Subject: Training quadcopter for schools and flying clubs

Hello,

We run flying courses in about forty schools and clubs and need a small radio-controlled quadcopter with three-blade propellers, 120 a year. It belongs to the 240 mm class: motors on a square, 240 mm across the diagonal. It must take our stock of 5 x 3 inch propellers, both hands, with 5 mm bores.

It should hover for seven minutes on a charge and be able to carry an 80 g sensor box. With the box on, full thrust should be at least three times the weight. Ready to fly without the box, it should stay under 360 g. We store the craft with propellers fitted, in compartments 330 mm square and 55 mm high.

Our chargers are for three-cell 11.1 V lithium packs, with XT60 leads and XH balance sockets. Pupils of twelve change packs themselves: no tools, no way to connect one backwards, and no more than 10 N from each finger. Loss of the 2.4 GHz signal, or the arming switch, must stop all four motors.

Beginners crash. What breaks should be small and cheap, and a teacher should replace it with hand tools and no soldering. One lesson has pupils take a rotor out of its motor and put it back. We keep craft for eight years, while catalogue motors and controllers often vanish after a season or two, so spares must not hang on one model.

They fly in halls and outdoors in dry weather, -5 to 35 °C, and get left lying in the sun.

We can pay about 800 dollars each with one pack, and have no budget for tooling that a year's order won't repay. I gather you have the usual machine shop, printers and electronics bench, with moulders, foundries, sheet-metal shops, board makers and finishers to call on.

Regards,
Course equipment buyer

**Design reasoning**

**What the lessons ask of the craft**

With motors 240 mm apart on the diagonal, neighbours stand 169.7 mm apart. Discs of 127 mm leave 42.7 mm between tips and sweep a square of 297 mm. Guards bring it to 307 mm, which fits the compartment. The tight limits are 55 mm of height and 360 g.

I budget 351 g: rotors 80, stators and motor bases 48, arms 32, guards 21, plates 24, speed controllers 30, boards 17, battery 77, fasteners 22. With the box that is 431 g, or 108 g a rotor. Three times the weight then means 323 g of thrust each. In service the worst load is not thrust but a sideways knock on a motor.

**A frame that breaks in one place**

A one-piece frame has the fewest joints, but one broken arm scraps all of it. I use four separate arms between two octagonal plates. Each is located by a key on either plate and held by two M3 screws.

Flat carbon arms would be stiffer, but would leave the phase wires outside. A lattice beam 9 wide and 10 mm deep carries them within its section. Full thrust of 3.5 N, 70 mm from the inner lattice, puts 3.5 x 70 / 8 = 31 N into each 2 x 9 mm chord, under 2 MPa. Sideways, the two chords have a section modulus of 54 mm³. At 45 MPa they yield at 45 x 54 / 70 = 35 N. So the material must bend before it cracks, and the arms are nylon PA12.

The budget rules out moulds: one at 4,000 dollars adds 8 dollars to each of a year's 480 arms. Sintering needs no tool. The plates are ASA, printed from filament; PLA would soften near 60 °C in the sun. Their screw holes, and the arms', are drilled after printing.

Plates of 3.5 and 4 mm, a 20 mm bay and a 2.4 mm nut add up to 29.9 mm, so M3 x 30 screws fit.

**Where the pack and the box go**

A pack underneath needs long legs and uses up the height. On edge on top, a 30 mm wide cell over a deck at 31.5 mm already passes 61 mm. The pack therefore lies flat on the top plate, its floor sunk 5 mm into it, and the craft is 52.3 mm high. The sensor box rides on the pack under a rubber band between two T-hooks.

I estimate 45 W in hover at 320 g, and 45 x (351 / 320)^1.5 = 52 W at 351 g. With 650 mAh cells the craft would weigh 342 g and take 50 W, and three quarters of their 7.2 Wh would last only 6.5 minutes. Three 750 mAh cells hold 8.3 Wh, and three quarters of that lasts 7.2 minutes. Doubling them would add 61 g, for 412 g, over the limit. The cells' 95C rating gives 71 A against 41 A at full throttle.

**Changing packs with small hands**

The socket sits at one end, and the sunken floor is off centre, so a reversed pack cannot seat. Two pointed guide blades enter their sleeves 17 and 13 mm before the pack is home, ahead of the latches at 7.7 mm and the XT60 at 7 mm. The socket's board floats 0.3 mm sideways, so the plug isn't forced askew.

The case's end walls are slit at their sides and hinge from the roof. Pinching them draws the latch barbs in past 1.1 mm of overlap, and the same grip is meant to lift the pack. Case and floor are sintered PA12, bonded together. The cells have 2.3 mm to swell into, 11% of the stack.

**Motors that outlast a catalogue**

Complete bought motors would be cheaper, but their mountings and spares vanish with the model. I make the housing around a standard 18 x 6 mm stator kit, MR52 bearings and loose magnets. Aluminium base and cap, steel flux ring and shaft, and aluminium propeller adapter are turned, then milled where needed; none needs a die.

At 2,300 rpm/V the torque constant is 60 / (2π x 2,300) = 4.15 mN m/A. Less 0.4 A idle current, 10 A gives 0.04 N m peak and 7.6 A gives 0.03 N m rated. I estimate 360 g of thrust at 18,000 rpm, which takes the peak torque. Loaded hover takes 0.04 x 108 / 360 = 0.012 N m, so only thrust above 360 x 0.03 / 0.04 = 270 g a rotor must be kept short.

A clip under the lower bearing carries the thrust. With the motor off its pad, a blade slides the clip out along a milled way and the rotor comes free. The steel ring is at least 0.018 mm tight on the aluminium cap. Cooling from 20 to -5 °C costs 0.006 mm of that.

The propeller sits on a 4.95 mm spigot under an M4 nylon-insert nut. A clamp of 375 N at a friction of 0.25 and a mean radius of 3.8 mm drives about 0.35 N m, nearly nine times the peak. Two propellers turn each way, so their torques cancel.

Bare blades at up to 18,000 rpm can cut a beginner's hands or face, so a guard stands round every propeller. It is a sintered PA12 ring, 4 mm outside the tips, on four legs from a hub under the motor pad. The motor's three M2 x 10 screws hold the hub too, so a broken guard is changed with a screwdriver. The ring is open for 60 degrees toward the arm, which lets it go on from below. A leg 2.2 mm wide and 4.5 mm deep has a section modulus of 7.4 mm³ at the hub, and yields at 45 x 7.4 / 59 = 5.6 N on the ring. Pressed evenly, four take 22 N, over six times the craft's weight. The ring itself is softer. Its wall has a second moment of area of 5.5 x 1.2³ / 12 = 0.79 mm⁴, and over the 95 mm between two legs 192 x 1,700 x 0.79 x 4 / 95³ = 1.2 N at most bends it the 4 mm to the blades. At its free ends, 36 mm beyond a leg, 3 x 1,700 x 0.79 x 4 / 36³ = 0.35 N is enough.

**Boards, controllers and wires**

Distribution board and flight controller stand one above the other on the common 30.5 mm pattern, which leaves room for later replacements. The upper one sits between O-rings against vibration. Its screw heads clear the sunken top plate by 1.9 mm.

Each arm carries its own 12 A controller on its flat flank, in a PA12 tray. An aluminium lid, pressed to the transistors through a soft pad, is the heat sink. Phase wires enter a lattice window and emerge at the motor. Their plugs pass the tunnel one at a time, the blade plug first. A keyed plug feeds each controller, so plus and minus can't be swapped.

**Building and repairing it**

Motors, controllers and pack are built on the bench, where all soldering is done. The base takes the distribution board, then the four complete arms, the flight controller and the top plate. Propellers go on after the direction and failsafe checks.

To change an arm, a teacher takes out eight screws, lifts the top plate and unplugs the leads. Spare arms come with the foot's insert already fitted; motor, guard, foot and controller move across, the controller on fresh tape.

**Check against the brief**

- Class and propellers: met, 240 mm and 5 mm bore.
- Storage: met with guards on, 307 mm square and 52.3 mm high.
- Mass: 351 g estimated with guards, to be weighed.
- Hover: 7.2 minutes estimated with the guards' weight but not their drag, which the margin of 3% may not cover, nor the charge lost in cells at -5 °C, which it won't; to be tested. Cells and case must grow within the 9 g left, which thicker guard rings also draw on, or the buyer be asked about shorter winter flights. With the box, expect a little over five.
- 80 g box: room and hooks provided. Thrust 4 x 360 / 431 = 3.3 times the weight, to be tested with the guards on.
- Chargers: the XT60 fits directly. The pack's smaller PH socket needs an adapter lead to XH, which isn't in the parts list yet and must come with every craft, because without it the charger can't guard the single cells.
- Pack change: no tools and no reversal, met. The pinch is estimated at 5 N a side; that and the force to join and part the XT60 are to be tested. At 10 N each and a friction of 0.3, two fingers lift only 6 N, and an XT60 commonly holds harder, so the case needs ledges to pull on.
- Stop on signal loss or disarming: firmware, to be tested.
- Repair without soldering and rotor removal: met, with screwdrivers, 5.5 and 7 mm spanners, pliers for the foot and a small blade.
- Eight years of spares: served by standard bearings, stator size and board pattern; supply can't be guaranteed.
- Climate: the ring fit holds at -5 °C and ASA suits the sun. Bare PA12 turns brittle in it over the years, so arms, guards, controller trays and case need a UV-resistant coating, not specified yet. Motor, controller and cell temperatures are to be tested.
- Price: not costed; parts and labour must be added up against the 800 dollars before release. Printing, sintering and turning without dies serve it; making our own motors and controllers works against it.

Weak spots still open: a fall on one motor can still bend or break an arm, which absorbs an estimated 0.2 J, so courses need spare arms at hand. The guards are open above, below and toward the hub, and a push of about 0.35 N can press a ring's end onto the blades. The ring needs a thicker wall and legs nearer its ends; whether it then holds must be tested before pupils fly. So nobody reaches for the craft before it is disarmed, and pupils wear safety glasses. The arm's twisting mode, which the guards lower, lies near or below hovering speed, so rotors are balanced and the gyroscope's signal filtered; the mode must be worked out, the beam stiffened if the two meet, and vibration is to be tested with the guards on. The frame screws end 1.5 mm above the ground, so rough ground will touch them; 10 mm feet would add 2 mm and keep the craft to 54.3 mm. The pack has no fuse or protection chip; the flight controller warns of low voltage, and the charger guards each cell. Whether that will do for pupils, the buyer has yet to say.

design.py (build123d, millimetres) builds the pieces and their assembly, and ends with product, the parts list, where each made piece names the folder of its shop programs. Its other words: bodies: what moves as one, the first standing still; joins: how the copies of a body hold; joints: a tree, each at 0 in the pose drawn; cables: drawn only; order: each copy with the way it comes from, and how far; show: about six seconds of the product at work; yearly: how many are made in a year; spec: the ratings, loads, sizes and flows of such a product; drives: what moves each axis; tools: tool points with their payload; balances: it walks, flies, swims or balances; tolerances: datums, sizes and fits that matter, by piece. Part 1 of 2:

FILE: design.py
"""240 mm true-X quadcopter: printed frame, four 1806 outrunners, 127 mm three-blade propellers."""
import math

from build123d import *


UP = (Align.CENTER, Align.CENTER, Align.MIN)
DOWN = (Align.CENTER, Align.CENTER, Align.MAX)

# ---- Heights of the frame
FOOT_H = 8
BASE_T = 4
BAY_H = 20
TOP_T = 3.5
Z_ARM = FOOT_H
Z_BASE = Z_ARM - BASE_T
Z_TOP = Z_ARM + BAY_H
Z_DECK = Z_TOP + TOP_T
ARM_ANGLES = (45, 135, 225, 315)

# ---- Plates
PLATE_HALF = 35
WAIST_HALF = 13
CORNER_R = 42.3  # centre to the chamfered corner
BOLT_R, BOLT_PITCH, BOLT_HOLE, BOLT_L = 38, 12, 3.2, 30
TRAY_HALF, TRAY_CORNER = 29.3, 33  # the recess inside the rim
TRAY_FLOOR, RIB_TOP, RIB_W = 1.2, 2.2, 14
BOARD_PITCH = 30.5  # standard flight-stack pattern
BOSS_TOP, BOSS_D, BOSS_FOOT_D = 3.6, 8, 11.4
INSERT_D, BOARD_INSERT_L, FOOT_INSERT_L = 4, 3, 4
KEY_L, KEY_W, KEY_H, KEY_PLAY = 5, 2.4, 1.4, 0.2  # keys that locate the arms
TOP_SKIN = 2
WINDOW_W, WINDOW_L, WINDOW_Y = 15.2, 10, 22.7
HOOK_W, HOOK_L, HOOK_Y, HOOK_STEM = 9.8, 4, 22.6, 2.8

# ---- Arm: x runs out along the diagonal, the flat side is at y = BEAM_W
MOTOR_R = 120
ROOT_X, ROOT_CORNER = 34, 3.4
ROOT_WINDOW, ROOT_POST_D = (6, 15), 5.2
BEAM_W, BEAM_H, FLARE_BLEND = 9, 10, 8
CHORD = 2
LATTICE_X, LATTICE_PITCH, LATTICE_W, LATTICE_CORNER = 57.5, 15, 9, 0.6
GUSSET_L, GUSSET_RIB, GUSSET_BLEND = 9.7, 1.8, 1.6
RAMP_X, RAMP_BLEND = 103.6, 3
PAD_T, PAD_HALF, PAD_NOSE, PAD_CORNER = 4.5, 9.4, 4.2, 4
PAD_RELIEF, PAD_HOLE, PAD_CBORE = 4, 2.2, 4.4
MOUNT_R, MOUNT_ANGLES = 6, (45, 135, 225)
SPARE_R, SPARE_ANGLE = 8, 315
FOOT_X = 95.5
WAY_W, WAY_H, WAY_Z = 5.4, 2.8, 6.6  # cable way over the foot; the plugs pass it one by one
ENTRY_X, ENTRY_END, ENTRY_W, ENTRY_Y, ENTRY_FLOOR = 80, 87.5, 4.6, 5.3, 4.4  # it starts in a window; the last plug passes beside two wires

# ---- Standoffs (feet and pillars)
STANDOFF_AF, STUD_L, STANDOFF_TAPPED = 4.75, 5, 6

# ---- Motor: z = 0 on the pad
MOTOR_D = 23
MOTOR_BASE_H, MOTOR_FOOT_D, MOTOR_BEVEL_H = 3, 20.6, 1.8
CLIP_ROOM_D, CLIP_ROOM_H = 8.4, 1.4
CLIP_WAY_W, CLIP_WAY_END, CLIP_SLIDE = 4.6, 8.6, 3  # the clip is laid in here and pushed home with a blade
TUBE_D, TUBE_TOP, TUBE_FLAT, COLLAR_D, TUBE_BORE = 7, 14.9, 3.25, 8.2, 4.2
NOTCH_W, NOTCH_FLOOR, NOTCH_END, NOTCH_CORNER = 5.4, 1.1, 6.5, 0.8  # lead exit
BEARING_D, BEARING_W, SHAFT_D = 5, 2.5, 2  # MR52ZZ
SHIM_D, SHIM_T = 3.5, 0.3
PRELOAD_ROOM_D = 4.5  # holds the O-ring that takes up the end play
CLIP_D, CLIP_T, GROOVE_D, GROOVE_W = 4, 0.4, 1.5, 0.5  # DIN 6799 size 1.5
STATOR_D, STATOR_H, STATOR_Z, TEETH = 18, 6, 5.5, 12
YOKE_D, TOOTH_W, SHOE_T, SLOT_GAP = 9.4, 1.8, 0.6, 1.3
COIL_FROM, COIL_TO, COIL_RISE = 4.9, 8.1, 1.3
POLES, MAGNET_T, MAGNET_H, MAGNET_W, MAGNET_Z = 14, 1.2, 7, 3.4, 5
COMB_SLOT, COMB_TOP = MAGNET_W + 0.06, 12.1  # slots in the cap's spigot that space the magnets
RING_Z, RING_TOP = 3.5, 13.8
RING_BORE, RING_LIP_D = 20.8, 19.8
CAP_RIM, CAP_TOP, CAP_TOP_D = 0.3, 18.2, 15
SPIGOT_Z, SPIGOT_BORE, CAP_CEILING, CAP_COVE = 10.9, 18.8, 15.2, 0.9
PILOT_D, PILOT_H, PILOT_ROOM = 4.5, 2, 0.2
VENTS, VENT_ARC, VENT_IN, VENT_OUT, VENT_FLOOR = 6, 32, 7.6, 12.2, 14.2  # they run out through the foot of the cone
VENT_CORNER = 0.85  # round corners left by the cutter
PRESS, SLIP, GLUE_GAP = 0.02, 0.01, 0.04  # on the diameter
SPIGOT_D, SHAFT_FIT, SHAFT_RUN = RING_BORE + 3 * PRESS, SHAFT_D + PRESS, SHAFT_D - SLIP
SEAT_D, PILOT_FIT = BEARING_D + 2 * SLIP, PILOT_D - GLUE_GAP
LEAD_IN, HOLE_EDGE, SHAFT_EDGE, STUD_EDGE = 0.3, 0.2, 0.15, 0.45
SHAFT_Z, SHAFT_TOP = -0.2, CAP_TOP + PILOT_H  # pressed in until it meets the anvil on which the pilot stands
GROOVE_Z = CLIP_ROOM_H - SHIM_T - CLIP_T
FLANGE_T, NECK_D, FLANGE_SCREW_R, HEAD_ROOM = 2.3, 10, 5.5, 4.4
CENTRING_D, CENTRING_H = 4.95, 3.5  # for the standard 5 mm propeller bore
PROP_Z, STUD_D, THREAD_L = 23, 4, 6.8
STUD_TOP = 34.5

# ---- Propeller: z = 0 under the hub
PROP_R, BLADES = 63.5, 3
HUB_D, HUB_H, HUB_BORE = 11.6, 4.7, 5
WASHER_D, WASHER_BORE, WASHER_T = 10, 4.3, 0.8
BLADE_Z, BLADE_RISE, BLADE_EDGE = 1.8, 1, 0.25
BLADE_CURVE = [(3, 4.9), (20, 8.5), (39, 9.6), (62.8, 7.9)]
BLADE_TIP, BLADE_HEEL, BLADE_KINK, BLADE_ROOT = (PROP_R, 1), (63.3, -4), (12.9, -8), (3, -3.6)
# Rows: radius, the two edges, thickness, pitch angle. The outer half has a pitch of 3 inches
BLADE_ROWS = [(2, -9, 5, 2.2, 15), (13, -8.2, 7.6, 1.9, 16), (30, -6.8, 9.6, 1.5, 16), (47, -5.5, 9.5, 1.1, 14), (65, -4.1, 7.9, 0.8, 11)]

# ---- Guard: z = 0 under the motor pad, x as on the arm
GUARD_R, GUARD_WALL, GUARD_Z, GUARD_H, GUARD_GAP = PROP_R + 4, 1.2, 27, 5.5, 60  # the ring is open toward the arm
GUARD_HUB_R, GUARD_T, GUARD_SEAT = 9, 4.5, 3  # the motor screws' heads bear at the seat
GUARD_LEG_W, GUARD_LEGS = 2.2, (-120, -40, 40, 120)

# ---- Speed controller: x toward the centre, y up, z away from the arm
ESC_X, ESC_Z = 50, 9.4  # on the arm
ESC_L, ESC_W, ESC_T, ESC_ROUND = 25, 18.6, 6.9, 2
ESC_SPLIT = ESC_T - ESC_ROUND
ESC_WALL, ESC_FLOOR, TAPE_T = 0.8, 0.8, 0.25
ESC_BOARD_L, ESC_BOARD_W, ESC_BOARD_T, ESC_BOARD_Z = 22.6, 16.6, 0.8, 2.1
ESC_FACE = ESC_BOARD_Z + ESC_BOARD_T
PEG_X, PEG_Y, PEG_D, PEG_HOLE, PEG_HOLE_L = 9.4, -3.2, 1.5, 1.6, 1  # two pegs of the tray locate board and lid
FILM_T = 0.1  # lines the whole lid, 0.4 above the terminals and the tallest capacitor
FET_X, FET_FIELD, GAP_PAD_T = -3.4, (8.4, 15), 1  # a soft pad of 1.5, as squeezed
POST_D, POST_TIP, POST_L, POST_LAP = 3, 16, 7.3, 2.7
TAB_W, TAB_T = 5, 1.5
BULLET_D, BULLET_L, GRIP_D, GRIP_L = 2, 4, 2.6, 4.5  # plugs on the leads
BLADE_PLUG, BLADE_GRIP = (2.8, 0.5), (3.2, 2)
SUPPLY_BODY_L, SUPPLY_BODY_T, SUPPLY_KEY = 4, 4.3, 2.4
SUPPLY_POSTS = (-6.8, 0, 6.8)  # plus, minus, signal
PHASE_POSTS, PHASE_TAB = (-5.7, -0.7), 5

# ---- Board stack
BOARD_HALF, BOARD_T, BOARD_CORNER, BOARD_HOLE = 18.3, 1.6, 3, 3.2
SPACER_T = 0.5
ORING_BORE, ORING_CORD, ORING_SQUEEZED = 3, 1, 0.8
Z_PDB = Z_BASE + BOSS_TOP + SPACER_T
Z_PILLAR = Z_PDB + BOARD_T
Z_FC = Z_PILLAR + FOOT_H + ORING_SQUEEZED
Z_FC_FACE = Z_FC + BOARD_T
TONGUE_X, TONGUE_W = -30.3, 16
FEED_X, FEED_PLUS_Y, FEED_MINUS_Y, FEED_HOLE = 9.7, 15.2, 8.8, 1.3  # solder pads of the first speed controller
XT_X, XT_L, XT_W, XT_PITCH = -25.5, 15.6, 8.1, 7.2  # XT60
XT_MALE_H, XT_FEMALE_H, XT_NOSE, XT_CUP_D, XT_CUP_L, XT_HOLE = 16, 7.7, 7.5, 4.3, 4.2, 4.5
Z_SOCKET = Z_PILLAR + XT_MALE_H + 0.5  # the pack seats on the plate before the plug bottoms
SH_DEPTH, SH_H, SH_PLUG_OUT = 4.25, 2.9, 2  # JST SH
SIGNAL_X, POWER_Y, SH_MOUTH = 9.5, 2, BOARD_HALF - 0.7
RX_X, RX_SOCKET_Y, RX_SOCKET_W, RX_PIN_PITCH = -1, 18.9, 11.4, 2.54
RX_W, RX_L, RX_T, RX_PAD_T, RX_SOCKET_L = 11.4, 10, 2.6, 1.2, 3.2

# ---- Battery: z = 0 on the top plate
CASE_L, CASE_W, CASE_H, CASE_CORNER, CASE_EDGE = 70, 34, 20.8, 5, 1
SLOT_L, SLOT_W = 37, 4.5
ROOF_T, SIDE_T, END_T, FLOOR_PLAY = 1.2, 1, 1.8, 0.1
SLIT_W, SLIT_TOP = 0.5, 18.6  # the seams at the corners free each end wall as a press pad
LATCH_X, LATCH_T, LATCH_W, LATCH_BARB, LATCH_PLAY = 32.9, 1.3, 10, 1.2, 0.2
LATCH_TIP, LATCH_TAPER, LATCH_TRAVEL, LATCH_GUSSET = 4, 1.5, 1.9, 5.5
CELL_L, CELL_W, CELL_T, CELLS, COVER_T = 48, 30, 7, 3, 0.3  # largest sizes when new
TERRACE_L, TERRACE_T, TERRACE_Z = 3, 0.4, CELL_T / 2  # the sealed edge that the tabs leave; it keeps its height when a cell is turned over
TAB_Y, TAB_SLOT, LEAD_Y, LEAD_SLOT, LEAD_Z = 9.5, (7, 1), 2.6, (3.8, 1.9), 15  # slots of the tab board
TAB_BOARD_T, TAB_BOARD_TOP, SOLDER_ROOM, WIRE_HOLE = 0.8, 19.3, 0.6, 0.8
BELLY_TO, BELLY_H, BELLY_WALL, BELLY_FLOOR, BELLY_LAP, BELLY_EDGE = 30, 5, 0.8, 1, 3, 0.6  # the floor sinks into the top plate
PACK_PLAY, TUB_WALL, TUB_FLOOR, MOUTH_EDGE = 0.3, 1.2, 1, 0.5
GUIDE_L, GUIDE_T, GUIDE_TIP, GUIDE_POINT, GUIDE_PLAY, SLEEVE_END = 7, 3, 3, (3, 1.2), 0.2, -14.5
CARRIER_X, CARRIER_Y, FLOAT, FLOAT_DOWN = (-30.4, -21.3), (-9.6, 15.7), 0.3, 0.5  # the socket's board floats, so that the XT60 never cocks
PH_X, PH_Y, PH_L, PH_W, PH_H, PH_PITCH, PH_ROW = -26.2, 11.5, 9.9, 4.5, 6, 2, 0.55  # JST PH balance socket
BELLY_W = CASE_W - 2 * (SIDE_T + FLOOR_PLAY)
CELL_FROM, CELL_Z = BELLY_TO - BELLY_WALL - CELL_L, BELLY_FLOOR - BELLY_H
TAB_FACE = CELL_FROM - TAB_BOARD_T
BELLY_FROM = TAB_FACE - SOLDER_ROOM - BELLY_WALL
CARRIER_Z = Z_SOCKET + XT_FEMALE_H - Z_DECK
CARRIER_TOP = CARRIER_Z + BOARD_T
# Guide blades: x, y, root, end of the straight part. The long one lies opposite the plug, where its friction rights the pack
GUIDES = [(24.5, (BELLY_W - GUIDE_T) / 2, CELL_Z, -19), (XT_X, -13.8, 0, -10)]


def polar(r, angle):
    return r * math.cos(math.radians(angle)), r * math.sin(math.radians(angle))


def turned(x, y, angle):
    """The point (x, y) turned about the origin."""
    c, s = polar(1, angle)
    return x * c - y * s, x * s + y * c


def corner_near(sketch, point):
    return sketch.vertices().sort_by_distance(point)[0]


BOLTS = [turned(BOLT_R, side * BOLT_PITCH / 2, a) for a in ARM_ANGLES for side in (1, -1)]
BOARD_POSTS = [polar(BOARD_PITCH / math.sqrt(2), a) for a in ARM_ANGLES]
MOUNTS = [polar(MOUNT_R, a) for a in MOUNT_ANGLES]
FLANGE_SCREWS = [polar(FLANGE_SCREW_R, a) for a in (0, 180)]
XT_PINS = [(XT_X, side * XT_PITCH / 2) for side in (1, -1)]
FEEDS = [turned(FEED_X, y, a - 45) for a in ARM_ANGLES for y in (FEED_PLUS_Y, FEED_MINUS_Y)]
RX_PINS = [(RX_X + (i - 1.5) * RX_PIN_PITCH, RX_SOCKET_Y) for i in range(4)]
PEGS = [(side * PEG_X, PEG_Y) for side in (1, -1)]
PH_PINS = [(PH_X + (i - 1.5) * PH_PITCH, PH_Y + PH_ROW) for i in range(4)]
TAB_ZS = [CELL_Z + i * CELL_T + TERRACE_Z for i in range(CELLS)]
TAPS = [(y, TAB_ZS[1] + CELL_T / 2) for y in (10.5, 7.5)]  # y, z: the wires from the cells' two joints leave the tab board here
TAP_ENDS = [(x, 8.5) for x, _ in PH_PINS[1:3]]


# ================================================================ Frame
def plate_outline(blend):
    """A square with chamfered corners and a slight waist."""
    quarter = [(PLATE_HALF, WAIST_HALF), turned(CORNER_R, -BEAM_W, 45), turned(CORNER_R, BEAM_W, 45), (WAIST_HALF, PLATE_HALF)]
    with BuildSketch() as outline:
        Polygon(*[turned(x, y, a - 45) for a in ARM_ANGLES for x, y in quarter], align=None)
        if blend:
            fillet([v for v in outline.vertices() if math.hypot(v.X, v.Y) < CORNER_R - 2], blend)
    return outline.sketch


def tray_outline():
    with BuildSketch() as outline:
        Rectangle(2 * TRAY_HALF, 2 * TRAY_HALF)
        Rectangle(2 * TRAY_CORNER, 2 * TRAY_CORNER, rotation=45, mode=Mode.INTERSECT)
    return outline.sketch


def make_base_plate():
    with BuildPart() as plate:
        extrude(plate_outline(25), BASE_T)
        extrude(Pos(Z=TRAY_FLOOR) * tray_outline(), BASE_T, mode=Mode.SUBTRACT)
        with BuildSketch(Plane.XY.offset(TRAY_FLOOR)):  # crossed ribs from arm to arm
            for angle in ARM_ANGLES[:2]:
                Rectangle(2 * TRAY_CORNER + 1, RIB_W, rotation=angle)
        extrude(amount=RIB_TOP - TRAY_FLOOR)
        for x, y in BOARD_POSTS:  # flared bosses under the boards
            with BuildSketch(Plane((x, y, 0), (1, 0, 0), (0, -1, 0))):
                with BuildLine():
                    Polyline((BOSS_D / 2, BOSS_TOP), (0, BOSS_TOP), (0, RIB_TOP), (BOSS_FOOT_D / 2, RIB_TOP))
                    RadiusArc((BOSS_FOOT_D / 2, RIB_TOP), (BOSS_D / 2, BOSS_TOP), 2.4)
                make_face()
            revolve(axis=Axis((x, y, 0), (0, 0, 1)))
        with Locations((XT_X + XT_W / 2 + 0.5, 0, TRAY_FLOOR)):  # this prop and the rim take the push on the battery plug
            Box(2, TONGUE_W - 2, BASE_T - TRAY_FLOOR, align=UP)
        with BuildSketch(Plane.XY.offset(BASE_T)):
            with PolarLocations(BOLT_R, 4, 45):
                Rectangle(KEY_W, KEY_L)
        extrude(amount=KEY_H)
        chamfer(plate.edges().group_by(Axis.Z)[-1], 0.4)
        with Locations(*BOLTS):
            Cylinder(BOLT_HOLE / 2, BASE_T, align=UP, mode=Mode.SUBTRACT)
        with Locations(*[(x, y, BOSS_TOP) for x, y in BOARD_POSTS]):
            CounterBoreHole(BOLT_HOLE / 2, INSERT_D / 2, BOARD_INSERT_L)
    return plate.part


def span(x0, x1, y0, y1, corner=0.0):
    """A rectangle between those lines."""
    with BuildSketch() as outline:
        with Locations(((x0 + x1) / 2, (y0 + y1) / 2)):
            Rectangle(abs(x1 - x0), abs(y1 - y0))
        if corner:
            fillet(outline.vertices(), corner)
    return outline.sketch


def frustum(lower, upper, height):
    with BuildPart() as piece:
        for z, size in ((0, lower), (height, upper)):
            with BuildSketch(Plane.XY.offset(z)):
                Rectangle(*size)
        loft()
    return piece.part


def belly_outline(grow):
    return span(BELLY_FROM - grow, BELLY_TO + grow, -BELLY_W / 2 - grow, BELLY_W / 2 + grow, BELLY_WALL + FLOOR_PLAY + grow)


def make_top_plate():
    seat, slot = TOP_T - BELLY_H - PACK_PLAY, (GUIDE_L + 2 * GUIDE_PLAY, GUIDE_T + 2 * GUIDE_PLAY)
    latch_in, latch_out, latch_side = LATCH_X - LATCH_T - LATCH_TRAVEL, LATCH_X + FLOOR_PLAY, LATCH_W / 2 + PACK_PLAY
    ways = [*[span(side * latch_in, side * latch_out, -latch_side, latch_side) for side in (1, -1)],  # latches, plug, balance socket and guide blades
            span(XT_X - XT_W / 2 - 2 * FLOAT, BELLY_FROM, -XT_L / 2 - 2 * FLOAT, PH_Y),
            span(PH_X - PH_L / 2 - 2 * FLOAT, BELLY_FROM, PH_Y - PH_W / 2 - 2 * FLOAT, PH_Y + PH_W / 2 + 2 * FLOAT),
            *[span(x - slot[0] / 2, x + slot[0] / 2, y - slot[1] / 2, y + slot[1] / 2) for x, y, *_ in GUIDES]]
    openings = [(belly_outline(PACK_PLAY), TOP_T - seat), *[(outline, -SLEEVE_END) for outline in ways]]
    with BuildPart() as plate:
        extrude(plate_outline(0), TOP_T)
        extrude(tray_outline(), TOP_T - TOP_SKIN, mode=Mode.SUBTRACT)
        with GridLocations(0, 2 * (WINDOW_Y - WINDOW_L / 2), 1, 2):  # the hooks and their roots keep the full thickness
            Box(WINDOW_W - 2, 2 * WINDOW_L - 2, TOP_T, align=UP)
        with BuildSketch():
            with PolarLocations(BOLT_R, 4, 45):
                Rectangle(KEY_W, KEY_L)
        extrude(amount=-KEY_H)
        chamfer(plate.edges().group_by(Axis.Z)[0], 0.4)
        with BuildSketch() as windows:  # each leaves a T-hook for a rubber band
            with Locations((0, WINDOW_Y)):
                Rectangle(WINDOW_W, WINDOW_L)
            with Locations((0, HOOK_Y)):
                Rectangle(HOOK_W, HOOK_L, mode=Mode.SUBTRACT)
            with Locations((0, HOOK_Y - WINDOW_L / 2)):
                Rectangle(HOOK_STEM, WINDOW_L, mode=Mode.SUBTRACT)
            fillet(windows.vertices(), 0.8)
            mirror(about=Plane.XZ)
        extrude(amount=TOP_T, mode=Mode.SUBTRACT)
        with BuildSketch(Plane.XY.offset(TOP_T)):  # the tub in which the pack's floor lies
            add(belly_outline(PACK_PLAY + TUB_WALL))
        extrude(amount=seat - TUB_FLOOR - TOP_T)
        for (x, y, *_), end in zip(GUIDES, (TOP_T + SLEEVE_END, 0)):  # sleeves for its guide blades
            with Locations((x, y, end)):
                Box(slot[0] + 2 * TUB_WALL, slot[1] + 2 * TUB_WALL, TOP_T - end, align=UP)
        for outline, depth in openings:  # each with a chamfered mouth
            extrude(Pos(Z=TOP_T) * outline, -depth, mode=Mode.SUBTRACT)
            extrude(Pos(Z=TOP_T - MOUTH_EDGE) * outline, MOUTH_EDGE, taper=-45, mode=Mode.SUBTRACT)
        with Locations((GUIDES[0][0], GUIDES[0][1] - GUIDE_PLAY, seat - TUB_FLOOR)):  # lead-in of the long sleeve
            add(frustum((slot[0] - 0.4, slot[1] - 0.8), (slot[0] + 1.6, slot[1] + 0.6), TUB_FLOOR), mode=Mode.SUBTRACT)
        with Locations(*BOLTS):
            Cylinder(BOLT_HOLE / 2, TOP_T, align=UP, mode=Mode.SUBTRACT)
    return plate.part


def lattice_window(x, rising, shrink=0.0):
    """A triangle between the chords, its apex at x."""
    base, apex = (CHORD, BEAM_H - CHORD) if rising else (BEAM_H - CHORD, CHORD)
    with BuildSketch() as window:
        Polygon((x - LATTICE_W / 2, base), (x + LATTICE_W / 2, base), (x, apex), align=None)
        if shrink:
            offset(amount=-shrink)
        fillet(window.vertices(), LATTICE_CORNER - shrink)
    return window.sketch


def make_arm():
    flat_side = Plane.XZ.offset(-BEAM_W)
    pad = lambda across, out: tuple(a + b for a, b in zip((MOTOR_R, 0), turned(out, across, -45)))
    nose = [pad(-PAD_HALF, PAD_NOSE), pad(PAD_HALF, PAD_NOSE)]
    neck, flare = pad(-PAD_HALF, -PAD_HALF), (CORNER_R + BEAM_W, 0)
    ramp = [(RAMP_X, BEAM_H), (RAMP_X + BEAM_H - PAD_T, PAD_T)]
    with BuildPart() as gusset:
        with BuildSketch(flat_side):
            Polygon((CORNER_R, BEAM_H), (CORNER_R + GUSSET_L, BEAM_H), (CORNER_R, BAY_H), align=None)
        extrude(amount=BEAM_W)
        top = Vector(CORNER_R, BEAM_W - GUSSET_RIB, BAY_H)
        slope = Vector(1 / GUSSET_L, -1 / (BEAM_W - GUSSET_RIB), 1 / (BAY_H - BEAM_H))
        split(bisect_by=Plane(top, z_dir=slope), keep=Keep.BOTTOM)
    with BuildPart() as arm:
        with BuildSketch(flat_side) as side:
            Polygon((ROOT_X, 0), (MOTOR_R + 12, 0), (MOTOR_R + 12, PAD_T), ramp[1], ramp[0], (CORNER_R, BEAM_H), (CORNER_R, BAY_H), (ROOT_X, BAY_H), align=None)
            fillet([corner_near(side, p) for p in ramp], RAMP_BLEND)
        extrude(amount=3 * BEAM_W)
        add(gusset.part)
        roots = [e for e in arm.edges() if abs(e.center().Z - BEAM_H) < 0.01 and CORNER_R - 0.01 < e.center().X < CORNER_R + GUSSET_L + 0.01 and -2 * BEAM_W + 1 < e.center().Y < BEAM_W - 0.01]
        fillet(roots, GUSSET_BLEND)
        with BuildSketch() as plan:
            Polygon((ROOT_X, -BEAM_W), (CORNER_R, -BEAM_W), flare, neck, *nose, pad(PAD_HALF, PAD_HALF - BEAM_W * math.sqrt(2)), (ROOT_X, BEAM_W), align=None)
            fillet([corner_near(plan, p) for p in nose], PAD_CORNER)
            fillet(corner_near(plan, flare), FLARE_BLEND)
            fillet(corner_near(plan, neck), 2)
            fillet(plan.vertices().group_by(Axis.X)[0], ROOT_CORNER)
        extrude(amount=BAY_H, mode=Mode.INTERSECT)
        with BuildSketch(flat_side) as windows:
            Polygon((CORNER_R + 0.5, CHORD), (CORNER_R + 6, CHORD), (CORNER_R + 2.2, BEAM_H - CHORD), (CORNER_R + 0.5, BEAM_H - CHORD), align=None)
            Polygon((CORNER_R + 8.5, CHORD + 0.5), (CORNER_R + 12.5, BEAM_H - CHORD), (CORNER_R + 5, BEAM_H - CHORD), align=None)
            fillet(windows.vertices(), LATTICE_CORNER)
            for i in range(7):
                add(lattice_window(LATTICE_X + i * LATTICE_PITCH / 2, i % 2 == 0))
            with Locations((ROOT_X, sum(ROOT_WINDOW) / 2)):
                RectangleRounded(2 * (BOLT_R + 0.4 - ROOT_X), ROOT_WINDOW[1] - ROOT_WINDOW[0], 1.5)
        extrude(amount=3 * BEAM_W, mode=Mode.SUBTRACT)
        with Locations((FOOT_X, BEAM_W / 2, 0)):  # boss for the foot's insert
            Box(2 * INSERT_D, BEAM_W - 1.6, WAY_Z - WAY_H / 2, align=UP)
            Cylinder(INSERT_D / 2, FOOT_INSERT_L, align=UP, mode=Mode.SUBTRACT)
            Cylinder(BOLT_HOLE / 2, WAY_Z, align=UP, mode=Mode.SUBTRACT)
        low, high = WAY_Z - WAY_H / 2, WAY_Z + WAY_H / 2
        with BuildSketch(Plane.XY.offset(low)):  # way for the phase wires
            add(span(ENTRY_END, ramp[1][0], (BEAM_W - WAY_W) / 2, (BEAM_W + WAY_W) / 2))
        extrude(amount=WAY_H, mode=Mode.SUBTRACT)
        with BuildSketch(Plane.XY.offset(ENTRY_FLOOR)):
            add(span(ENTRY_X, ENTRY_END + 1, ENTRY_Y - ENTRY_W / 2, ENTRY_Y + ENTRY_W / 2))
        extrude(amount=high - ENTRY_FLOOR, mode=Mode.SUBTRACT)
        with GridLocations(0, BOLT_PITCH, 1, 2):
            with Locations((BOLT_R, 0)):
                Cylinder(ROOT_POST_D / 2, BAY_H, align=UP)  # carries the screw's clamping force through the window
                Cylinder(BOLT_HOLE / 2, BAY_H, align=UP, mode=Mode.SUBTRACT)
        with Locations((BOLT_R, 0, 0), (BOLT_R, 0, BAY_H)):
            Box(KEY_W + 2 * KEY_PLAY, KEY_L + 2 * KEY_PLAY, 2 * (KEY_H + KEY_PLAY), mode=Mode.SUBTRACT)
        with Locations((MOTOR_R, 0)):
            Cylinder(PAD_RELIEF / 2, PAD_T, align=UP, mode=Mode.SUBTRACT)
            with Locations(*MOUNTS):
                Cylinder(PAD_HOLE / 2, PAD_T, align=UP, mode=Mode.SUBTRACT)
    return arm.part


# ================================================================ Motor
def lathe_piece(*points):
    """The solid that a half section (r, z) sweeps about z."""
    with BuildPart() as piece:
        with BuildSketch(Plane.XZ):
            Polygon(*points, align=None)
        revolve(axis=Axis.Z)
    return piece.part


def sector(inner, outer, arc):
    with BuildSketch() as shape:
        Circle(outer)
        Circle(inner, mode=Mode.SUBTRACT)
        Polygon((0, 0), polar(2 * outer, -arc / 2), polar(2 * outer, arc / 2), align=None, mode=Mode.INTERSECT)
    return shape.sketch


def make_motor_base():
    seat, bore, tube, rim = SEAT_D / 2, TUBE_BORE / 2, TUBE_D / 2, MOTOR_D / 2
    with BuildPart() as base:
        with BuildSketch(Plane.XZ):
            Polygon((CLIP_ROOM_D / 2, 0), (MOTOR_FOOT_D / 2, 0), (rim, MOTOR_BEVEL_H), (rim, MOTOR_BASE_H), (COLLAR_D / 2, MOTOR_BASE_H), (COLLAR_D / 2, STATOR_Z), (tube, STATOR_Z),
                    (tube, TUBE_TOP - LEAD_IN), (tube - LEAD_IN, TUBE_TOP), (seat + LEAD_IN, TUBE_TOP), (seat, TUBE_TOP - LEAD_IN), (seat, TUBE_TOP - BEARING_W), (bore, TUBE_TOP - BEARING_W),
                    (bore, CLIP_ROOM_H + BEARING_W), (seat, CLIP_ROOM_H + BEARING_W), (seat, CLIP_ROOM_H + LEAD_IN), (seat + LEAD_IN, CLIP_ROOM_H), (CLIP_ROOM_D / 2, CLIP_ROOM_H), align=None)
        revolve(axis=Axis.Z)
        with Locations((TUBE_FLAT, 0, STATOR_Z)):  # flat that keys the stator
            Box(2, TUBE_D, TUBE_TOP, align=(Align.MIN, Align.CENTER, Align.MIN), mode=Mode.SUBTRACT)
        with BuildSketch(Plane.XY.offset(NOTCH_FLOOR)):  # the leads leave toward the arm's cable way
            with Locations((-NOTCH_END - 4, BEAM_W / 2)):
                RectangleRounded(8, NOTCH_W, NOTCH_CORNER)
        extrude(amount=MOTOR_BASE_H, mode=Mode.SUBTRACT)
        with BuildSketch():  # the pad covers the clip's way
            with Locations((0, (CLIP_WAY_END - CLIP_WAY_W / 2) / 2)):
                SlotCenterToCenter(CLIP_WAY_END - CLIP_WAY_W / 2, CLIP_WAY_W, rotation=90)
        extrude(amount=CLIP_ROOM_H, mode=Mode.SUBTRACT)
        with Locations(*MOUNTS, polar(SPARE_R, SPARE_ANGLE)):  # M2
            Cylinder(1, MOTOR_BASE_H, align=UP, mode=Mode.SUBTRACT)
    return base.part


def make_stator():
    with BuildPart() as stator:
        with BuildSketch():
            Circle(YOKE_D / 2)
            with PolarLocations(0, TEETH):
                Rectangle(STATOR_D / 2 - SHOE_T / 2, TOOTH_W, align=(Align.MIN, Align.CENTER))
                add(sector(STATOR_D / 2 - SHOE_T, STATOR_D / 2, 360 / TEETH - math.degrees(2 * SLOT_GAP / STATOR_D)))
        extrude(amount=STATOR_H)
        with BuildSketch():
            Circle((TUBE_D + GLUE_GAP) / 2)
            with Locations((TUBE_FLAT + GLUE_GAP, 0)):
                Rectangle(2, TUBE_D, align=(Align.MIN, Align.CENTER), mode=Mode.SUBTRACT)
        extrude(amount=STATOR_H, mode=Mode.SUBTRACT)
    return stator.part


def make_winding():
    """Twelve coils, the ring of links under them, and the sleeved lead ends."""
    with BuildPart() as coil:
        for x, rise in ((COIL_FROM, COIL_RISE - 0.3), (COIL_TO, COIL_RISE)):
            with BuildSketch(Plane.YZ.offset(x)):
                width = 2 * x * math.tan(math.pi / TEETH) - 0.3
                with Locations((0, STATOR_H / 2)):
                    RectangleRounded(width, STATOR_H + 2 * rise, 0.4 * width)
        loft()
        Box(STATOR_D, TOOTH_W, STATOR_H, align=(Align.MIN, Align.CENTER, Align.MIN), mode=Mode.SUBTRACT)
    with BuildPart() as winding:
        with PolarLocations(0, TEETH):
            add(coil.part)
        with BuildSketch(Plane.XY.offset(-COIL_RISE - 0.3)):
            Circle(COIL_TO - 0.3)
            Circle(COIL_TO - 1.6, mode=Mode.SUBTRACT)
        extrude(amount=0.8)
        with BuildSketch(Plane.XY.offset(MOTOR_BASE_H + 0.1 - STATOR_Z)):
            add(Rot(Z=148) * sector(COIL_TO - 1.2, COIL_TO + 1.3, 36))
        extrude(amount=STATOR_Z - MOTOR_BASE_H - COIL_RISE - 0.2)
    return winding.part


def make_bearing_outer():
    """The outer ring with its two shields."""
    half = [(BEARING_D / 2, 0), (2, 0), (2, 0.15), (1.55, 0.15), (1.55, 0.8), (2, 0.8)]
    return lathe_piece(*half, *[(r, BEARING_W - z) for r, z in reversed(half)])


def ring(outer, inner, height):
    with BuildPart() as piece:
        Cylinder(outer / 2, height, align=UP)
        Cylinder(inner / 2, height, align=UP, mode=Mode.SUBTRACT)
    return piece.part


def make_bearing_inner():
    half = [(SHAFT_D / 2, 0), (1.5, 0), (1.5, 0.82), (1.98, 0.82)]
    return lathe_piece(*half, *[(r, BEARING_W - z) for r, z in reversed(half)])


def make_shim():
    return ring(SHIM_D, SHAFT_D + 0.05, SHIM_T)


def make_clip():
    with BuildPart() as clip:
        with BuildSketch():
            Circle(CLIP_D / 2)
            Circle(GROOVE_D / 2, mode=Mode.SUBTRACT)
            Polygon((0, -0.64), (CLIP_D, -0.64), (CLIP_D, 0.64), (0, 0.64), align=None, mode=Mode.SUBTRACT)
        extrude(amount=CLIP_T)
    return clip.part


def make_shaft():
    r, groove, edge = SHAFT_RUN / 2, GROOVE_D / 2, SHAFT_EDGE
    return lathe_piece((0, SHAFT_Z), (r - edge, SHAFT_Z), (r, SHAFT_Z + edge), (r, GROOVE_Z), (groove, GROOVE_Z), (groove, GROOVE_Z + GROOVE_W), (r, GROOVE_Z + GROOVE_W),
                       (r, CAP_CEILING), (SHAFT_FIT / 2, CAP_CEILING + HOLE_EDGE), (SHAFT_FIT / 2, SHAFT_TOP - LEAD_IN), (r - edge, SHAFT_TOP), (0, SHAFT_TOP))


def make_flux_ring():
    bore, rim = RING_BORE / 2, MOTOR_D / 2
    return lathe_piece((RING_LIP_D / 2, RING_Z), (rim, RING_Z), (rim, RING_TOP), (bore + LEAD_IN, RING_TOP), (bore, RING_TOP - LEAD_IN), (bore, MAGNET_Z), (RING_LIP_D / 2, MAGNET_Z))


def make_magnet():
    back = (RING_BORE - GLUE_GAP) / 2
    with BuildPart() as magnet:
        with BuildSketch():
            Circle(back)
            Circle(back - MAGNET_T, mode=Mode.SUBTRACT)
            Rectangle(MOTOR_D, MAGNET_W, align=(Align.MIN, Align.CENTER), mode=Mode.INTERSECT)
        extrude(amount=MAGNET_H)
    return magnet.part


def vent_outline():
    with BuildSketch() as vent:
        add(sector(VENT_IN, VENT_OUT, VENT_ARC))
        fillet(vent.vertices(), VENT_CORNER)
    return vent.sketch


def make_bell_cap():
    vent = vent_outline()
    hole, spigot, rim, pilot = SHAFT_D / 2, SPIGOT_D / 2, MOTOR_D / 2, PILOT_FIT / 2
    room, roof = PRELOAD_ROOM_D / 2, CAP_CEILING + ORING_SQUEEZED
    with BuildPart() as cap:
        with BuildSketch(Plane.XZ):
            Polygon((hole, roof + HOLE_EDGE), (hole + HOLE_EDGE, roof), (room, roof), (room, CAP_CEILING), (SPIGOT_BORE / 2 - CAP_COVE, CAP_CEILING), (SPIGOT_BORE / 2, CAP_CEILING - CAP_COVE), (SPIGOT_BORE / 2, SPIGOT_Z),
                    (spigot - LEAD_IN, SPIGOT_Z), (spigot, SPIGOT_Z + LEAD_IN), (spigot, RING_TOP), (rim, RING_TOP), (rim, RING_TOP + CAP_RIM), (CAP_TOP_D / 2, CAP_TOP), (pilot, CAP_TOP),
                    (pilot, CAP_TOP + PILOT_H - LEAD_IN), (pilot - LEAD_IN, CAP_TOP + PILOT_H), (hole, CAP_TOP + PILOT_H), align=None)
        revolve(axis=Axis.Z)
        with BuildSketch(Plane.XY.offset(SPIGOT_Z)):  # one slot for each magnet
            with PolarLocations(spigot, POLES):
                Rectangle(3 * MAGNET_T, COMB_SLOT)
        extrude(amount=COMB_TOP - SPIGOT_Z, mode=Mode.SUBTRACT)
        with BuildSketch(Plane.XY.offset(VENT_FLOOR)):
            with PolarLocations(0, VENTS, 180 / VENTS):
                add(vent)
        extrude(amount=CAP_TOP - VENT_FLOOR, mode=Mode.SUBTRACT)
        with Locations(*[(x, y, CAP_CEILING) for x, y in FLANGE_SCREWS]):  # M2
            Cylinder(1, CAP_TOP - CAP_CEILING, align=UP, mode=Mode.SUBTRACT)
    return cap.part


def make_prop_adapter():
    pilot, flange, neck, centring, stud = PILOT_D / 2, CAP_TOP + FLANGE_T, NECK_D / 2, CENTRING_D / 2, STUD_D / 2
    step = PROP_Z + CENTRING_H
    with BuildPart() as adapter:
        with BuildSketch(Plane.XZ):
            Polygon((0, CAP_TOP + PILOT_H + PILOT_ROOM), (pilot, CAP_TOP + PILOT_H + PILOT_ROOM), (pilot, CAP_TOP + LEAD_IN), (pilot + LEAD_IN, CAP_TOP), (CAP_TOP_D / 2, CAP_TOP), (CAP_TOP_D / 2, flange), (neck, flange),
                    (neck, PROP_Z), (centring, PROP_Z), (centring, step - LEAD_IN), (centring - LEAD_IN, step), (stud, step), (stud, STUD_TOP - STUD_EDGE), (stud - STUD_EDGE, STUD_TOP), (0, STUD_TOP), align=None)
        revolve(axis=Axis.Z)
        with Locations(*[(x, y, flange) for x, y in FLANGE_SCREWS]):
            Cylinder(HEAD_ROOM / 2, PROP_Z - flange, align=UP, mode=Mode.SUBTRACT)
            Cylinder(PAD_HOLE / 2, FLANGE_T, align=DOWN, mode=Mode.SUBTRACT)
    return adapter.part


# ================================================================ Propellers
def blade_height(x, y, pitch, hand):
    """The flat underside of a blade; hand 1 lifts when it turns anticlockwise."""
    return BLADE_Z + BLADE_RISE * x / PROP_R + hand * y * math.tan(math.radians(pitch))


def propeller(hand):
    with BuildPart() as blade:
        for x, y0, y1, thick, pitch in BLADE_ROWS:
            crest = (y0 + y1) / 2 + hand * 0.15 * (y1 - y0)
            at = lambda y, rise: (y, blade_height(x, y, pitch, hand) + rise)
            with BuildSketch(Plane.YZ.offset(x)):
                with BuildLine():
                    Polyline(at(y0, BLADE_EDGE), at(y0, 0), at(y1, 0), at(y1, BLADE_EDGE))
                    Spline(at(y1, BLADE_EDGE), at(crest, thick), at(y0, BLADE_EDGE))
                make_face()
        loft()
        with BuildSketch(Plane.XY.offset(-HUB_H)) as plan:
            with BuildLine():
                Spline(*BLADE_CURVE)
                ThreePointArc(BLADE_CURVE[-1], BLADE_TIP, BLADE_HEEL)
                Polyline(BLADE_HEEL, BLADE_KINK, BLADE_ROOT, BLADE_CURVE[0])
            make_face()
            fillet(corner_near(plan, BLADE_CURVE[-1]), 4.5)
            fillet(corner_near(plan, BLADE_HEEL), 2.8)
        extrude(amount=3 * HUB_H, mode=Mode.INTERSECT)
    with BuildPart() as prop:
        with PolarLocations(0, BLADES):
            add(blade.part)
        Cylinder(HUB_D / 2, 2 * HUB_H, align=DOWN, mode=Mode.SUBTRACT)
        Cylinder(HUB_D / 2, HUB_H, align=UP)
        with Locations((0, 0, HUB_H)):
            Cylinder(HUB_D / 2, HUB_H, align=UP, mode=Mode.SUBTRACT)
        Cylinder(HUB_BORE / 2, HUB_H, align=UP, mode=Mode.SUBTRACT)
    return prop.part


def make_propeller_cw():
    return propeller(-1)


def make_propeller_ccw():
    return propeller(1)  # the clockwise outline with the opposite pitch: four of one hand could not hold a heading


def make_guard():
    """A ring round the blade tips, on slanting legs from a hub that the motor screws hold under the pad."""
    rise, end = GUARD_HUB_R + 3.5, GUARD_R + GUARD_WALL - 0.2  # the legs rise clear of the arm's flank
    with BuildPart() as leg:
        with BuildSketch(Plane.XZ):
            Polygon((GUARD_HUB_R / 2, -GUARD_T), (rise + 0.5, -GUARD_T), (end, GUARD_Z - 1), (end, GUARD_Z + 1.5), (rise, 0), (GUARD_HUB_R / 2, 0), align=None)
        extrude(amount=GUARD_LEG_W / 2, both=True)
    with BuildPart() as guard:
        Cylinder(GUARD_HUB_R, GUARD_T, align=DOWN)
        with Locations(*[Rot(Z=a) for a in GUARD_LEGS]):
            add(leg.part)
        with BuildSketch(Plane.XY.offset(GUARD_Z)):
            Circle(GUARD_R + GUARD_WALL)
            Circle(GUARD_R, mode=Mode.SUBTRACT)
            Polygon((0, 0), polar(2 * GUARD_R, 180 - GUARD_GAP / 2), polar(2 * GUARD_R, 180 + GUARD_GAP / 2), align=None, mode=Mode.SUBTRACT)
        extrude(amount=GUARD_H)
        with Locations(*MOUNTS):
            Cylinder(PAD_HOLE / 2, GUARD_T, align=DOWN, mode=Mode.SUBTRACT)
        with Locations(*[(x, y, -GUARD_SEAT) for x, y in MOUNTS]):
            Cylinder(PAD_CBORE / 2, GUARD_T - GUARD_SEAT, align=DOWN, mode=Mode.SUBTRACT)
    return guard.part


# ================================================================ Speed controller
def make_esc_tray():
    with BuildPart() as tray:
        Box(ESC_L, ESC_W, ESC_SPLIT, align=UP)
        fillet(tray.edges().filter_by(lambda e: e.center().Z < ESC_SPLIT), ESC_ROUND)
        with BuildSketch(Plane.XY.offset(ESC_BOARD_Z)):
            RectangleRounded(ESC_L - 2 * ESC_WALL, ESC_W - 2 * ESC_WALL, ESC_ROUND - ESC_WALL)
        extrude(amount=ESC_T, mode=Mode.SUBTRACT)
        with BuildSketch(Plane.XY.offset(ESC_FLOOR)):  # the ledge round it carries the board
            RectangleRounded(ESC_BOARD_L - 1.2, ESC_BOARD_W - 1.2, 1)
        extrude(amount=ESC_T, mode=Mode.SUBTRACT)
        for way, posts in ((1, SUPPLY_POSTS), (-1, PHASE_POSTS)):
            with BuildSketch(Plane.YZ.offset(way * ESC_L / 2)):
                with Locations(*[(y, ESC_FACE + 1.5) for y in posts]):
                    SlotCenterToCenter(3, POST_D + 0.1, rotation=90)
                if way < 0:
                    with Locations((PHASE_TAB, ESC_FACE - 0.1)):
                        Rectangle(TAB_W + 0.3, ESC_T, align=(Align.CENTER, Align.MIN))
            extrude(amount=ESC_ROUND, both=True, mode=Mode.SUBTRACT)
        with Locations(*[(x, y, ESC_FLOOR) for x, y in PEGS]):
            Cylinder(PEG_D / 2, ESC_SPLIT + PEG_HOLE_L - KEY_PLAY - ESC_FLOOR, align=UP)
        chamfer(tray.edges().group_by(Axis.Z)[-1], LEAD_IN)
        key = Pos(ESC_X, -ESC_Z) * lattice_window(LATTICE_X, True, KEY_PLAY + 0.1).mirror(Plane.YZ)  # enters the lattice
        extrude(key, KEY_H, dir=(0, 0, -1))
        extrude(key, ESC_FLOOR, dir=(0, 0, 1))
    return tray.part


def make_esc_lid():
    with BuildPart() as lid:
        with Locations((0, 0, ESC_ROUND)):
            Box(ESC_L, ESC_W, ESC_T, align=DOWN)
        fillet(lid.edges(), ESC_ROUND)
        split(bisect_by=Plane.XY)
        with Locations(*PEGS):
            Cylinder(PEG_HOLE / 2, PEG_HOLE_L, align=UP, mode=Mode.SUBTRACT)
    return lid.part


def pegged_sheet(length, width, thickness):
    with BuildPart() as sheet:
        with BuildSketch():
            RectangleRounded(length, width, 1)
            with Locations(*PEGS):
                Circle(PEG_HOLE / 2, mode=Mode.SUBTRACT)
        extrude(amount=thickness)
    return sheet.part


def make_esc_board():
    return pegged_sheet(ESC_BOARD_L, ESC_BOARD_W, ESC_BOARD_T)


def make_lid_film():
    return pegged_sheet(ESC_L - 2 * (ESC_WALL + FILM_T), ESC_W - 2 * (ESC_WALL + FILM_T), FILM_T)


def make_terminal_post():
    """A socket for a 2 mm bullet, along z from its tail; the flat lies on the board."""
    with BuildPart() as post:
        Cylinder(POST_D / 2, POST_L, align=UP)
        Box(POST_D, POST_D, POST_LAP, align=(Align.MIN, Align.CENTER, Align.MIN), mode=Mode.SUBTRACT)
        with Locations((0, 0, POST_L)):
            CounterSinkHole(BULLET_D / 2, BULLET_D / 2 + HOLE_EDGE, BULLET_L + 0.2)
    return post.part


def make_terminal_tab():
    """A flat socket for a 2.8 mm blade, its mouth toward -x."""
    with BuildPart() as tab:
        with BuildSketch():
            RectangleRounded(POST_L, TAB_W, 0.5)
        extrude(amount=TAB_T)
        with Locations((-POST_L / 2, 0, TAB_T / 2)):
            Box(2 * (BULLET_L + 0.2), *BLADE_PLUG, mode=Mode.SUBTRACT)
    return tab.part


def make_bullet_plug():
    """The pin points to -z from the sleeved grip."""
    pin = (BULLET_D + PRESS) / 2
    return lathe_piece((0, -BULLET_L), (pin - LEAD_IN, -BULLET_L), (pin, LEAD_IN - BULLET_L), (pin, 0), (GRIP_D / 2, 0), (GRIP_D / 2, GRIP_L), (0, GRIP_L))


def make_blade_plug():
    """The blade points to +x from the sleeved grip."""
    with BuildPart() as plug:
        Box(GRIP_L, *BLADE_GRIP, align=(Align.MAX, Align.CENTER, Align.CENTER))
        fillet(plug.edges().filter_by(Axis.X), 0.8)
        Box(BULLET_L, BLADE_PLUG[0] + PRESS, BLADE_PLUG[1], align=(Align.MIN, Align.CENTER, Align.CENTER))
        chamfer(plug.edges().filter_by(Axis.Z).group_by(Axis.X)[-1], LEAD_IN)
    return plug.part


def make_supply_plug_body():
    """Holds the plus and the minus bullet; put on the wrong way up, its long end meets the base plate."""
    plus, minus = SUPPLY_POSTS[:2]
    with BuildPart() as body:
        with BuildSketch():
            with Locations((0, (plus + minus + SUPPLY_KEY) / 2)):
                SlotCenterToCenter(minus + SUPPLY_KEY - plus, SUPPLY_BODY_T, rotation=90)
            with Locations((0, plus), (0, minus)):
                Circle(GRIP_D / 2 + GLUE_GAP, mode=Mode.SUBTRACT)
        extrude(amount=SUPPLY_BODY_L)
    return body.part


def slab(length, width, thickness, corner=0.5):
    with BuildPart() as piece:
        with BuildSketch():
            RectangleRounded(length, width, corner)
        extrude(amount=thickness)
    return piece.part


def make_esc_tape():
    x0, x1, y0, y1 = ESC_X - LATTICE_X + LATTICE_W / 2, ESC_L / 2 - ESC_ROUND, -ESC_W / 2 + ESC_ROUND, BEAM_H - ESC_Z
    with BuildPart() as tape:
        with BuildSketch():
            Polygon((x0, y0), (x1, y0), (x1, -y0), (x1 - 5, -y0), (x1 - 12, y1), (-x1, y1), (-x1, y1 - 2), (x0 - 3, y1 - 2), align=None)
        extrude(amount=TAPE_T)
    return tape.part


# ================================================================ Boards and plugs
def stack_board(tongue, holes):
    with BuildPart() as board:
        with BuildSketch() as outline:
            RectangleRounded(2 * BOARD_HALF, 2 * BOARD_HALF, BOARD_CORNER)
            square = outline.vertices()
            with Locations(tongue[:2]):
                Rectangle(*tongue[2:])
            fillet([v for v in outline.vertices() if all(v.distance(s) > 0.01 for s in square)], 1)
            with Locations(*BOARD_POSTS):
                Circle(BOARD_HOLE / 2, mode=Mode.SUBTRACT)
            for d, spots in holes.items():
                with Locations(*spots):
                    Circle(d / 2, mode=Mode.SUBTRACT)
        extrude(amount=BOARD_T)
    return board.part


def make_distribution_board():
    return stack_board((TONGUE_X / 2, 0, -TONGUE_X, TONGUE_W), {XT_HOLE: XT_PINS, FEED_HOLE: FEEDS})


def make_flight_controller():
    return stack_board((RX_X, RX_SOCKET_Y / 2, RX_SOCKET_W, RX_SOCKET_Y + 3.4), {1: RX_PINS})


def xt_outline(inset):
    """The keyed XT60 section."""
    with BuildSketch() as outline:
        Rectangle(XT_W - 2 * inset, XT_L - 2 * inset)
        chamfer(outline.vertices().group_by(Axis.Y)[0], 2.4 - 0.6 * inset)
    return outline.sketch


def make_xt_male():
    with BuildPart() as plug:
        extrude(xt_outline(0), XT_MALE_H)
        extrude(Pos(Z=XT_MALE_H) * xt_outline(0.8), -XT_NOSE - 0.2, mode=Mode.SUBTRACT)
        with GridLocations(0, XT_PITCH, 1, 2):
            Cylinder(1.75, XT_MALE_H - 1, align=UP)
            Cylinder(XT_CUP_D / 2, XT_CUP_L, align=DOWN)
    return plug.part


def make_xt_female():
    with BuildPart() as socket:
        extrude(xt_outline(0), XT_FEMALE_H)
        extrude(xt_outline(0.8), -XT_NOSE)
        with GridLocations(0, XT_PITCH, 1, 2):
            Cylinder(1.75, XT_NOSE, align=DOWN, mode=Mode.SUBTRACT)
            Cylinder(XT_CUP_D / 2, XT_FEMALE_H + XT_CUP_L, align=UP)
    return socket.part


def sh_socket(ways):
    """Side-entry JST SH header, its mouth at y = 0, facing +y."""
    with BuildPart() as socket:
        Box(ways + 2, SH_DEPTH, SH_H, align=(Align.CENTER, Align.MAX, Align.MIN))
        with Locations((0, 0, SH_H / 2)):
            Box(ways + 0.8, 6, 1.8, mode=Mode.SUBTRACT)
    return socket.part


def sh_plug(ways):
    with BuildPart() as plug:
        with Locations((0, 0, SH_H / 2)):
            Box(ways + 0.8 + PRESS, 3, 1.8, align=(Align.CENTER, Align.MAX, Align.CENTER))
            Box(ways + 1.2, SH_PLUG_OUT, 2.6, align=(Align.CENTER, Align.MIN, Align.CENTER))
    return plug.part


def make_receiver_socket():
    with BuildPart() as socket:
        Box(RX_SOCKET_W, RX_SOCKET_L, RX_PAD_T + RX_T, align=UP)
        with GridLocations(RX_PIN_PITCH, 0, 4, 1):
            Box(0.6, 0.6, BOARD_T + 0.8, align=DOWN)
            with Locations((0, -0.6, RX_PAD_T + RX_T / 2)):
                Box(0.6, RX_SOCKET_L, 0.6, mode=Mode.SUBTRACT)
        with Locations((0, 0, RX_PAD_T + RX_T)):
            with GridLocations(RX_PIN_PITCH, 0, 3, 1):
                Box(0.5, RX_SOCKET_L, 1, mode=Mode.SUBTRACT)
    return socket.part

def make_receiver():
    """Its pins point to +y; the antenna stub runs on above them."""
    with BuildPart() as receiver:
        Box(RX_W, RX_L, RX_T, align=UP)
        with Locations((0, RX_L / 2, RX_T / 2)):
            with GridLocations(RX_PIN_PITCH, 0, 4, 1):
                Box(0.6 + PRESS, 2.4, 0.6, align=(Align.CENTER, Align.MIN, Align.CENTER))
        with Locations((0.6 - RX_W / 2, 2 - RX_L / 2, RX_T)):
            Box(1.2, 3, 0.8, align=UP)
        with BuildSketch(Plane.XZ.offset(RX_L / 2 - 2)):
            with Locations((0.6 - RX_W / 2, RX_T + 0.4)):
                Circle(0.3)
        extrude(amount=-15.3)
    return receiver.part


# ================================================================ Battery
def case_inside(play=0.0):
    x, y = CASE_L / 2 - END_T - play, CASE_W / 2 - SIDE_T - play
    return span(-x, x, -y, y, CASE_CORNER - SIDE_T - play)


def latch():
    """Hangs from an end wall, through the top plate, and hooks under its rim."""
    wall, back, catch = CASE_L / 2 - END_T, LATCH_X - LATCH_T, -TOP_T - LATCH_PLAY
    tip, half = catch - LATCH_TIP, LATCH_W / 2
    with BuildPart() as hook:
        with BuildSketch(Plane.XZ):
            Polygon((wall, LATCH_GUSSET), (back, LATCH_T), (back, tip + 1), (back + LEAD_IN, tip), (back + 0.9, tip), (LATCH_X + LATCH_BARB, catch - 0.6), (LATCH_X + LATCH_BARB, catch),
                    (LATCH_X, catch), (LATCH_X, 0), (wall, 0), align=None)
        extrude(amount=half, both=True)
        with BuildSketch(Plane.YZ):
            Polygon((half - LATCH_TAPER, tip), (half, catch - 0.6), (half, LATCH_GUSSET), (-half, LATCH_GUSSET), (-half, catch - 0.6), (LATCH_TAPER - half, tip), align=None)
        extrude(amount=CASE_L, mode=Mode.INTERSECT)
    return hook.part


def make_battery_case():
    """Pinched low on its two end walls, 5 N each, it unlatches and lifts off in the same grip."""
    inside, side = CASE_H - ROOF_T, CASE_W / 2 - SIDE_T
    with BuildPart() as case:
        with BuildSketch():
            RectangleRounded(CASE_L, CASE_W, CASE_CORNER)
        extrude(amount=CASE_H)
        fillet(case.edges().group_by(Axis.Z)[-1], CASE_EDGE)
        extrude(case_inside(), inside, mode=Mode.SUBTRACT)
        with BuildSketch(Plane.XY.offset(CASE_H)):  # the slot is the pack's vent, and its floor is the cells' cover
            SlotOverall(SLOT_L, SLOT_W)
        extrude(amount=-ROOF_T, mode=Mode.SUBTRACT)
        with GridLocations(CASE_L, CASE_W - 2 * CASE_CORNER - SLIT_W, 2, 2):
            Box(4 * END_T, SLIT_W, SLIT_TOP, align=UP, mode=Mode.SUBTRACT)
        with PolarLocations(0, 2):
            add(latch())
        with BuildSketch():  # ribs behind the floor's end wall
            add(span(BELLY_TO + FLOOR_PLAY, CASE_L / 2 - END_T, side - 3, side - 2))
            mirror(about=Plane.XZ)
        extrude(amount=inside)
        with BuildSketch(Plane.XY.offset(CARRIER_TOP)):  # ribs that stop the tab board and take the push of the plug
            add(span(BELLY_FROM + FLOAT, TAB_FACE - FLOOR_PLAY, CELL_W / 2 - 1.2, side))
            mirror(about=Plane.XZ)
            add(span(XT_X - 0.8, XT_X + 0.8, -side, -XT_L / 2 + 0.8))
            add(span(XT_X - 0.8, XT_X + 0.8, PH_Y + PH_W / 2, side))
        extrude(amount=inside - CARRIER_TOP)
    return case.part


def make_battery_floor():
    inside, side = CASE_H - ROOF_T, BELLY_W / 2
    (x0, x1), (y0, y1) = CARRIER_X, CARRIER_Y
    with BuildPart() as floor:
        with BuildSketch(Plane.XY.offset(-BELLY_H)):  # its walls lap inside the case, where they are bonded
            add(belly_outline(0))
        extrude(amount=BELLY_H + BELLY_LAP)
        chamfer(floor.edges().group_by(Axis.Z)[0], BELLY_EDGE)
        with BuildSketch():  # the end wall guards the cells from the latch, and stops on the roof
            add(span(BELLY_TO - BELLY_WALL, BELLY_TO, -CELL_W / 2, CELL_W / 2))
        extrude(amount=inside)
        with Locations((BELLY_TO, 0, inside)):  # air passes over it
            Box(4 * BELLY_WALL, CELL_W - 8, inside - CELL_Z - CELLS * CELL_T, align=DOWN, mode=Mode.SUBTRACT)
        with BuildSketch():  # cage of the socket's board
            add(case_inside(FLOOR_PLAY))
            add(span(x0 - FLOAT - BELLY_WALL, BELLY_FROM + BELLY_WALL, -side, side), mode=Mode.INTERSECT)
        extrude(amount=CARRIER_TOP)
        with BuildSketch(Plane.XY.offset(CELL_Z)):  # room for the cells, with two ledges that keep the tab board's solder off the wall
            add(belly_outline(-BELLY_WALL))
            for way in (1, -1):
                add(span(BELLY_FROM, TAB_FACE - FLOOR_PLAY, way * (CELL_W / 2 - 1.2), way * side), mode=Mode.SUBTRACT)
        extrude(amount=CASE_H, mode=Mode.SUBTRACT)
        with BuildSketch(Plane.XY.offset(CARRIER_Z - FLOAT_DOWN)):
            add(span(x0 - FLOAT, x1 + FLOAT, y0 - FLOAT, y1 + FLOAT))
        extrude(amount=CASE_H, mode=Mode.SUBTRACT)
        with BuildSketch():
            add(span(-CASE_L / 2, x1 + FLOAT, -XT_L / 2 - FLOAT, PH_Y + PH_W / 2 + 2 * FLOAT))
        extrude(amount=CASE_H, mode=Mode.SUBTRACT)
        for x, y, root, end in GUIDES:
            with Locations((x, y, end)):
                Box(GUIDE_L, GUIDE_T, root - end, align=UP)
                with Locations((0, 0, -GUIDE_TIP)):
                    add(frustum(GUIDE_POINT, (GUIDE_L, GUIDE_T), GUIDE_TIP))
    return floor.part


def make_cell():
    """From its tab end at x = 0, with the plus tab toward +y. Three leave 2.3 mm free under the roof, 11% of the stack, to swell into."""
    with BuildPart() as cell:
        with Locations((TERRACE_L, 0)):
            Box(CELL_L - TERRACE_L, CELL_W, CELL_T, align=(Align.MIN, Align.CENTER, Align.MIN))
        fillet(cell.edges().filter_by(Axis.X), 1)
        with Locations((0, 0, TERRACE_Z)):
            Box(TERRACE_L, CELL_W - 2, TERRACE_T, align=(Align.MIN, Align.CENTER, Align.CENTER))
    return cell.part


def make_tab_board():
    """Stands across the cells' ends: its x is the pack's -y, its y the pack's z. Each tab has a slot of its own."""
    with BuildPart() as board:
        with BuildSketch():
            add(span(-CELL_W / 2, CELL_W / 2, CELL_Z, TAB_BOARD_TOP, 1))
            with Locations(*[(side * TAB_Y, z) for z in TAB_ZS for side in (1, -1)]):
                SlotOverall(*TAB_SLOT, mode=Mode.SUBTRACT)
            with Locations(*[(side * LEAD_Y, LEAD_Z) for side in (1, -1)]):
                SlotOverall(*LEAD_SLOT, mode=Mode.SUBTRACT)
            with Locations(*[(-y, z) for y, z in TAPS]):
                Circle(WIRE_HOLE / 2, mode=Mode.SUBTRACT)
        extrude(amount=TAB_BOARD_T)
    return board.part


def make_socket_board():
    with BuildPart() as board:
        with BuildSketch():
            add(span(*CARRIER_X, *CARRIER_Y, 1))
            for d, spots in ((XT_HOLE, XT_PINS), (0.75, PH_PINS), (WIRE_HOLE, TAP_ENDS)):
                with Locations(*spots):
                    Circle(d / 2, mode=Mode.SUBTRACT)
        extrude(amount=BOARD_T)
    return board.part


def make_balance_socket():
    """Top-entry JST PH header; it hangs under its board, mouth down."""
    with BuildPart() as socket:
        Box(PH_L, PH_W, PH_H, align=DOWN)
        with Locations((0, 0, -1.2)):
            Box(PH_L - 1, PH_W - 1, PH_H, align=DOWN, mode=Mode.SUBTRACT)
        with Locations((0, PH_ROW, -PH_H + 1)):
            with GridLocations(PH_PITCH, 0, 4, 1):
                Box(0.5, 0.5, PH_H + 2.4, align=UP)
    return socket.part
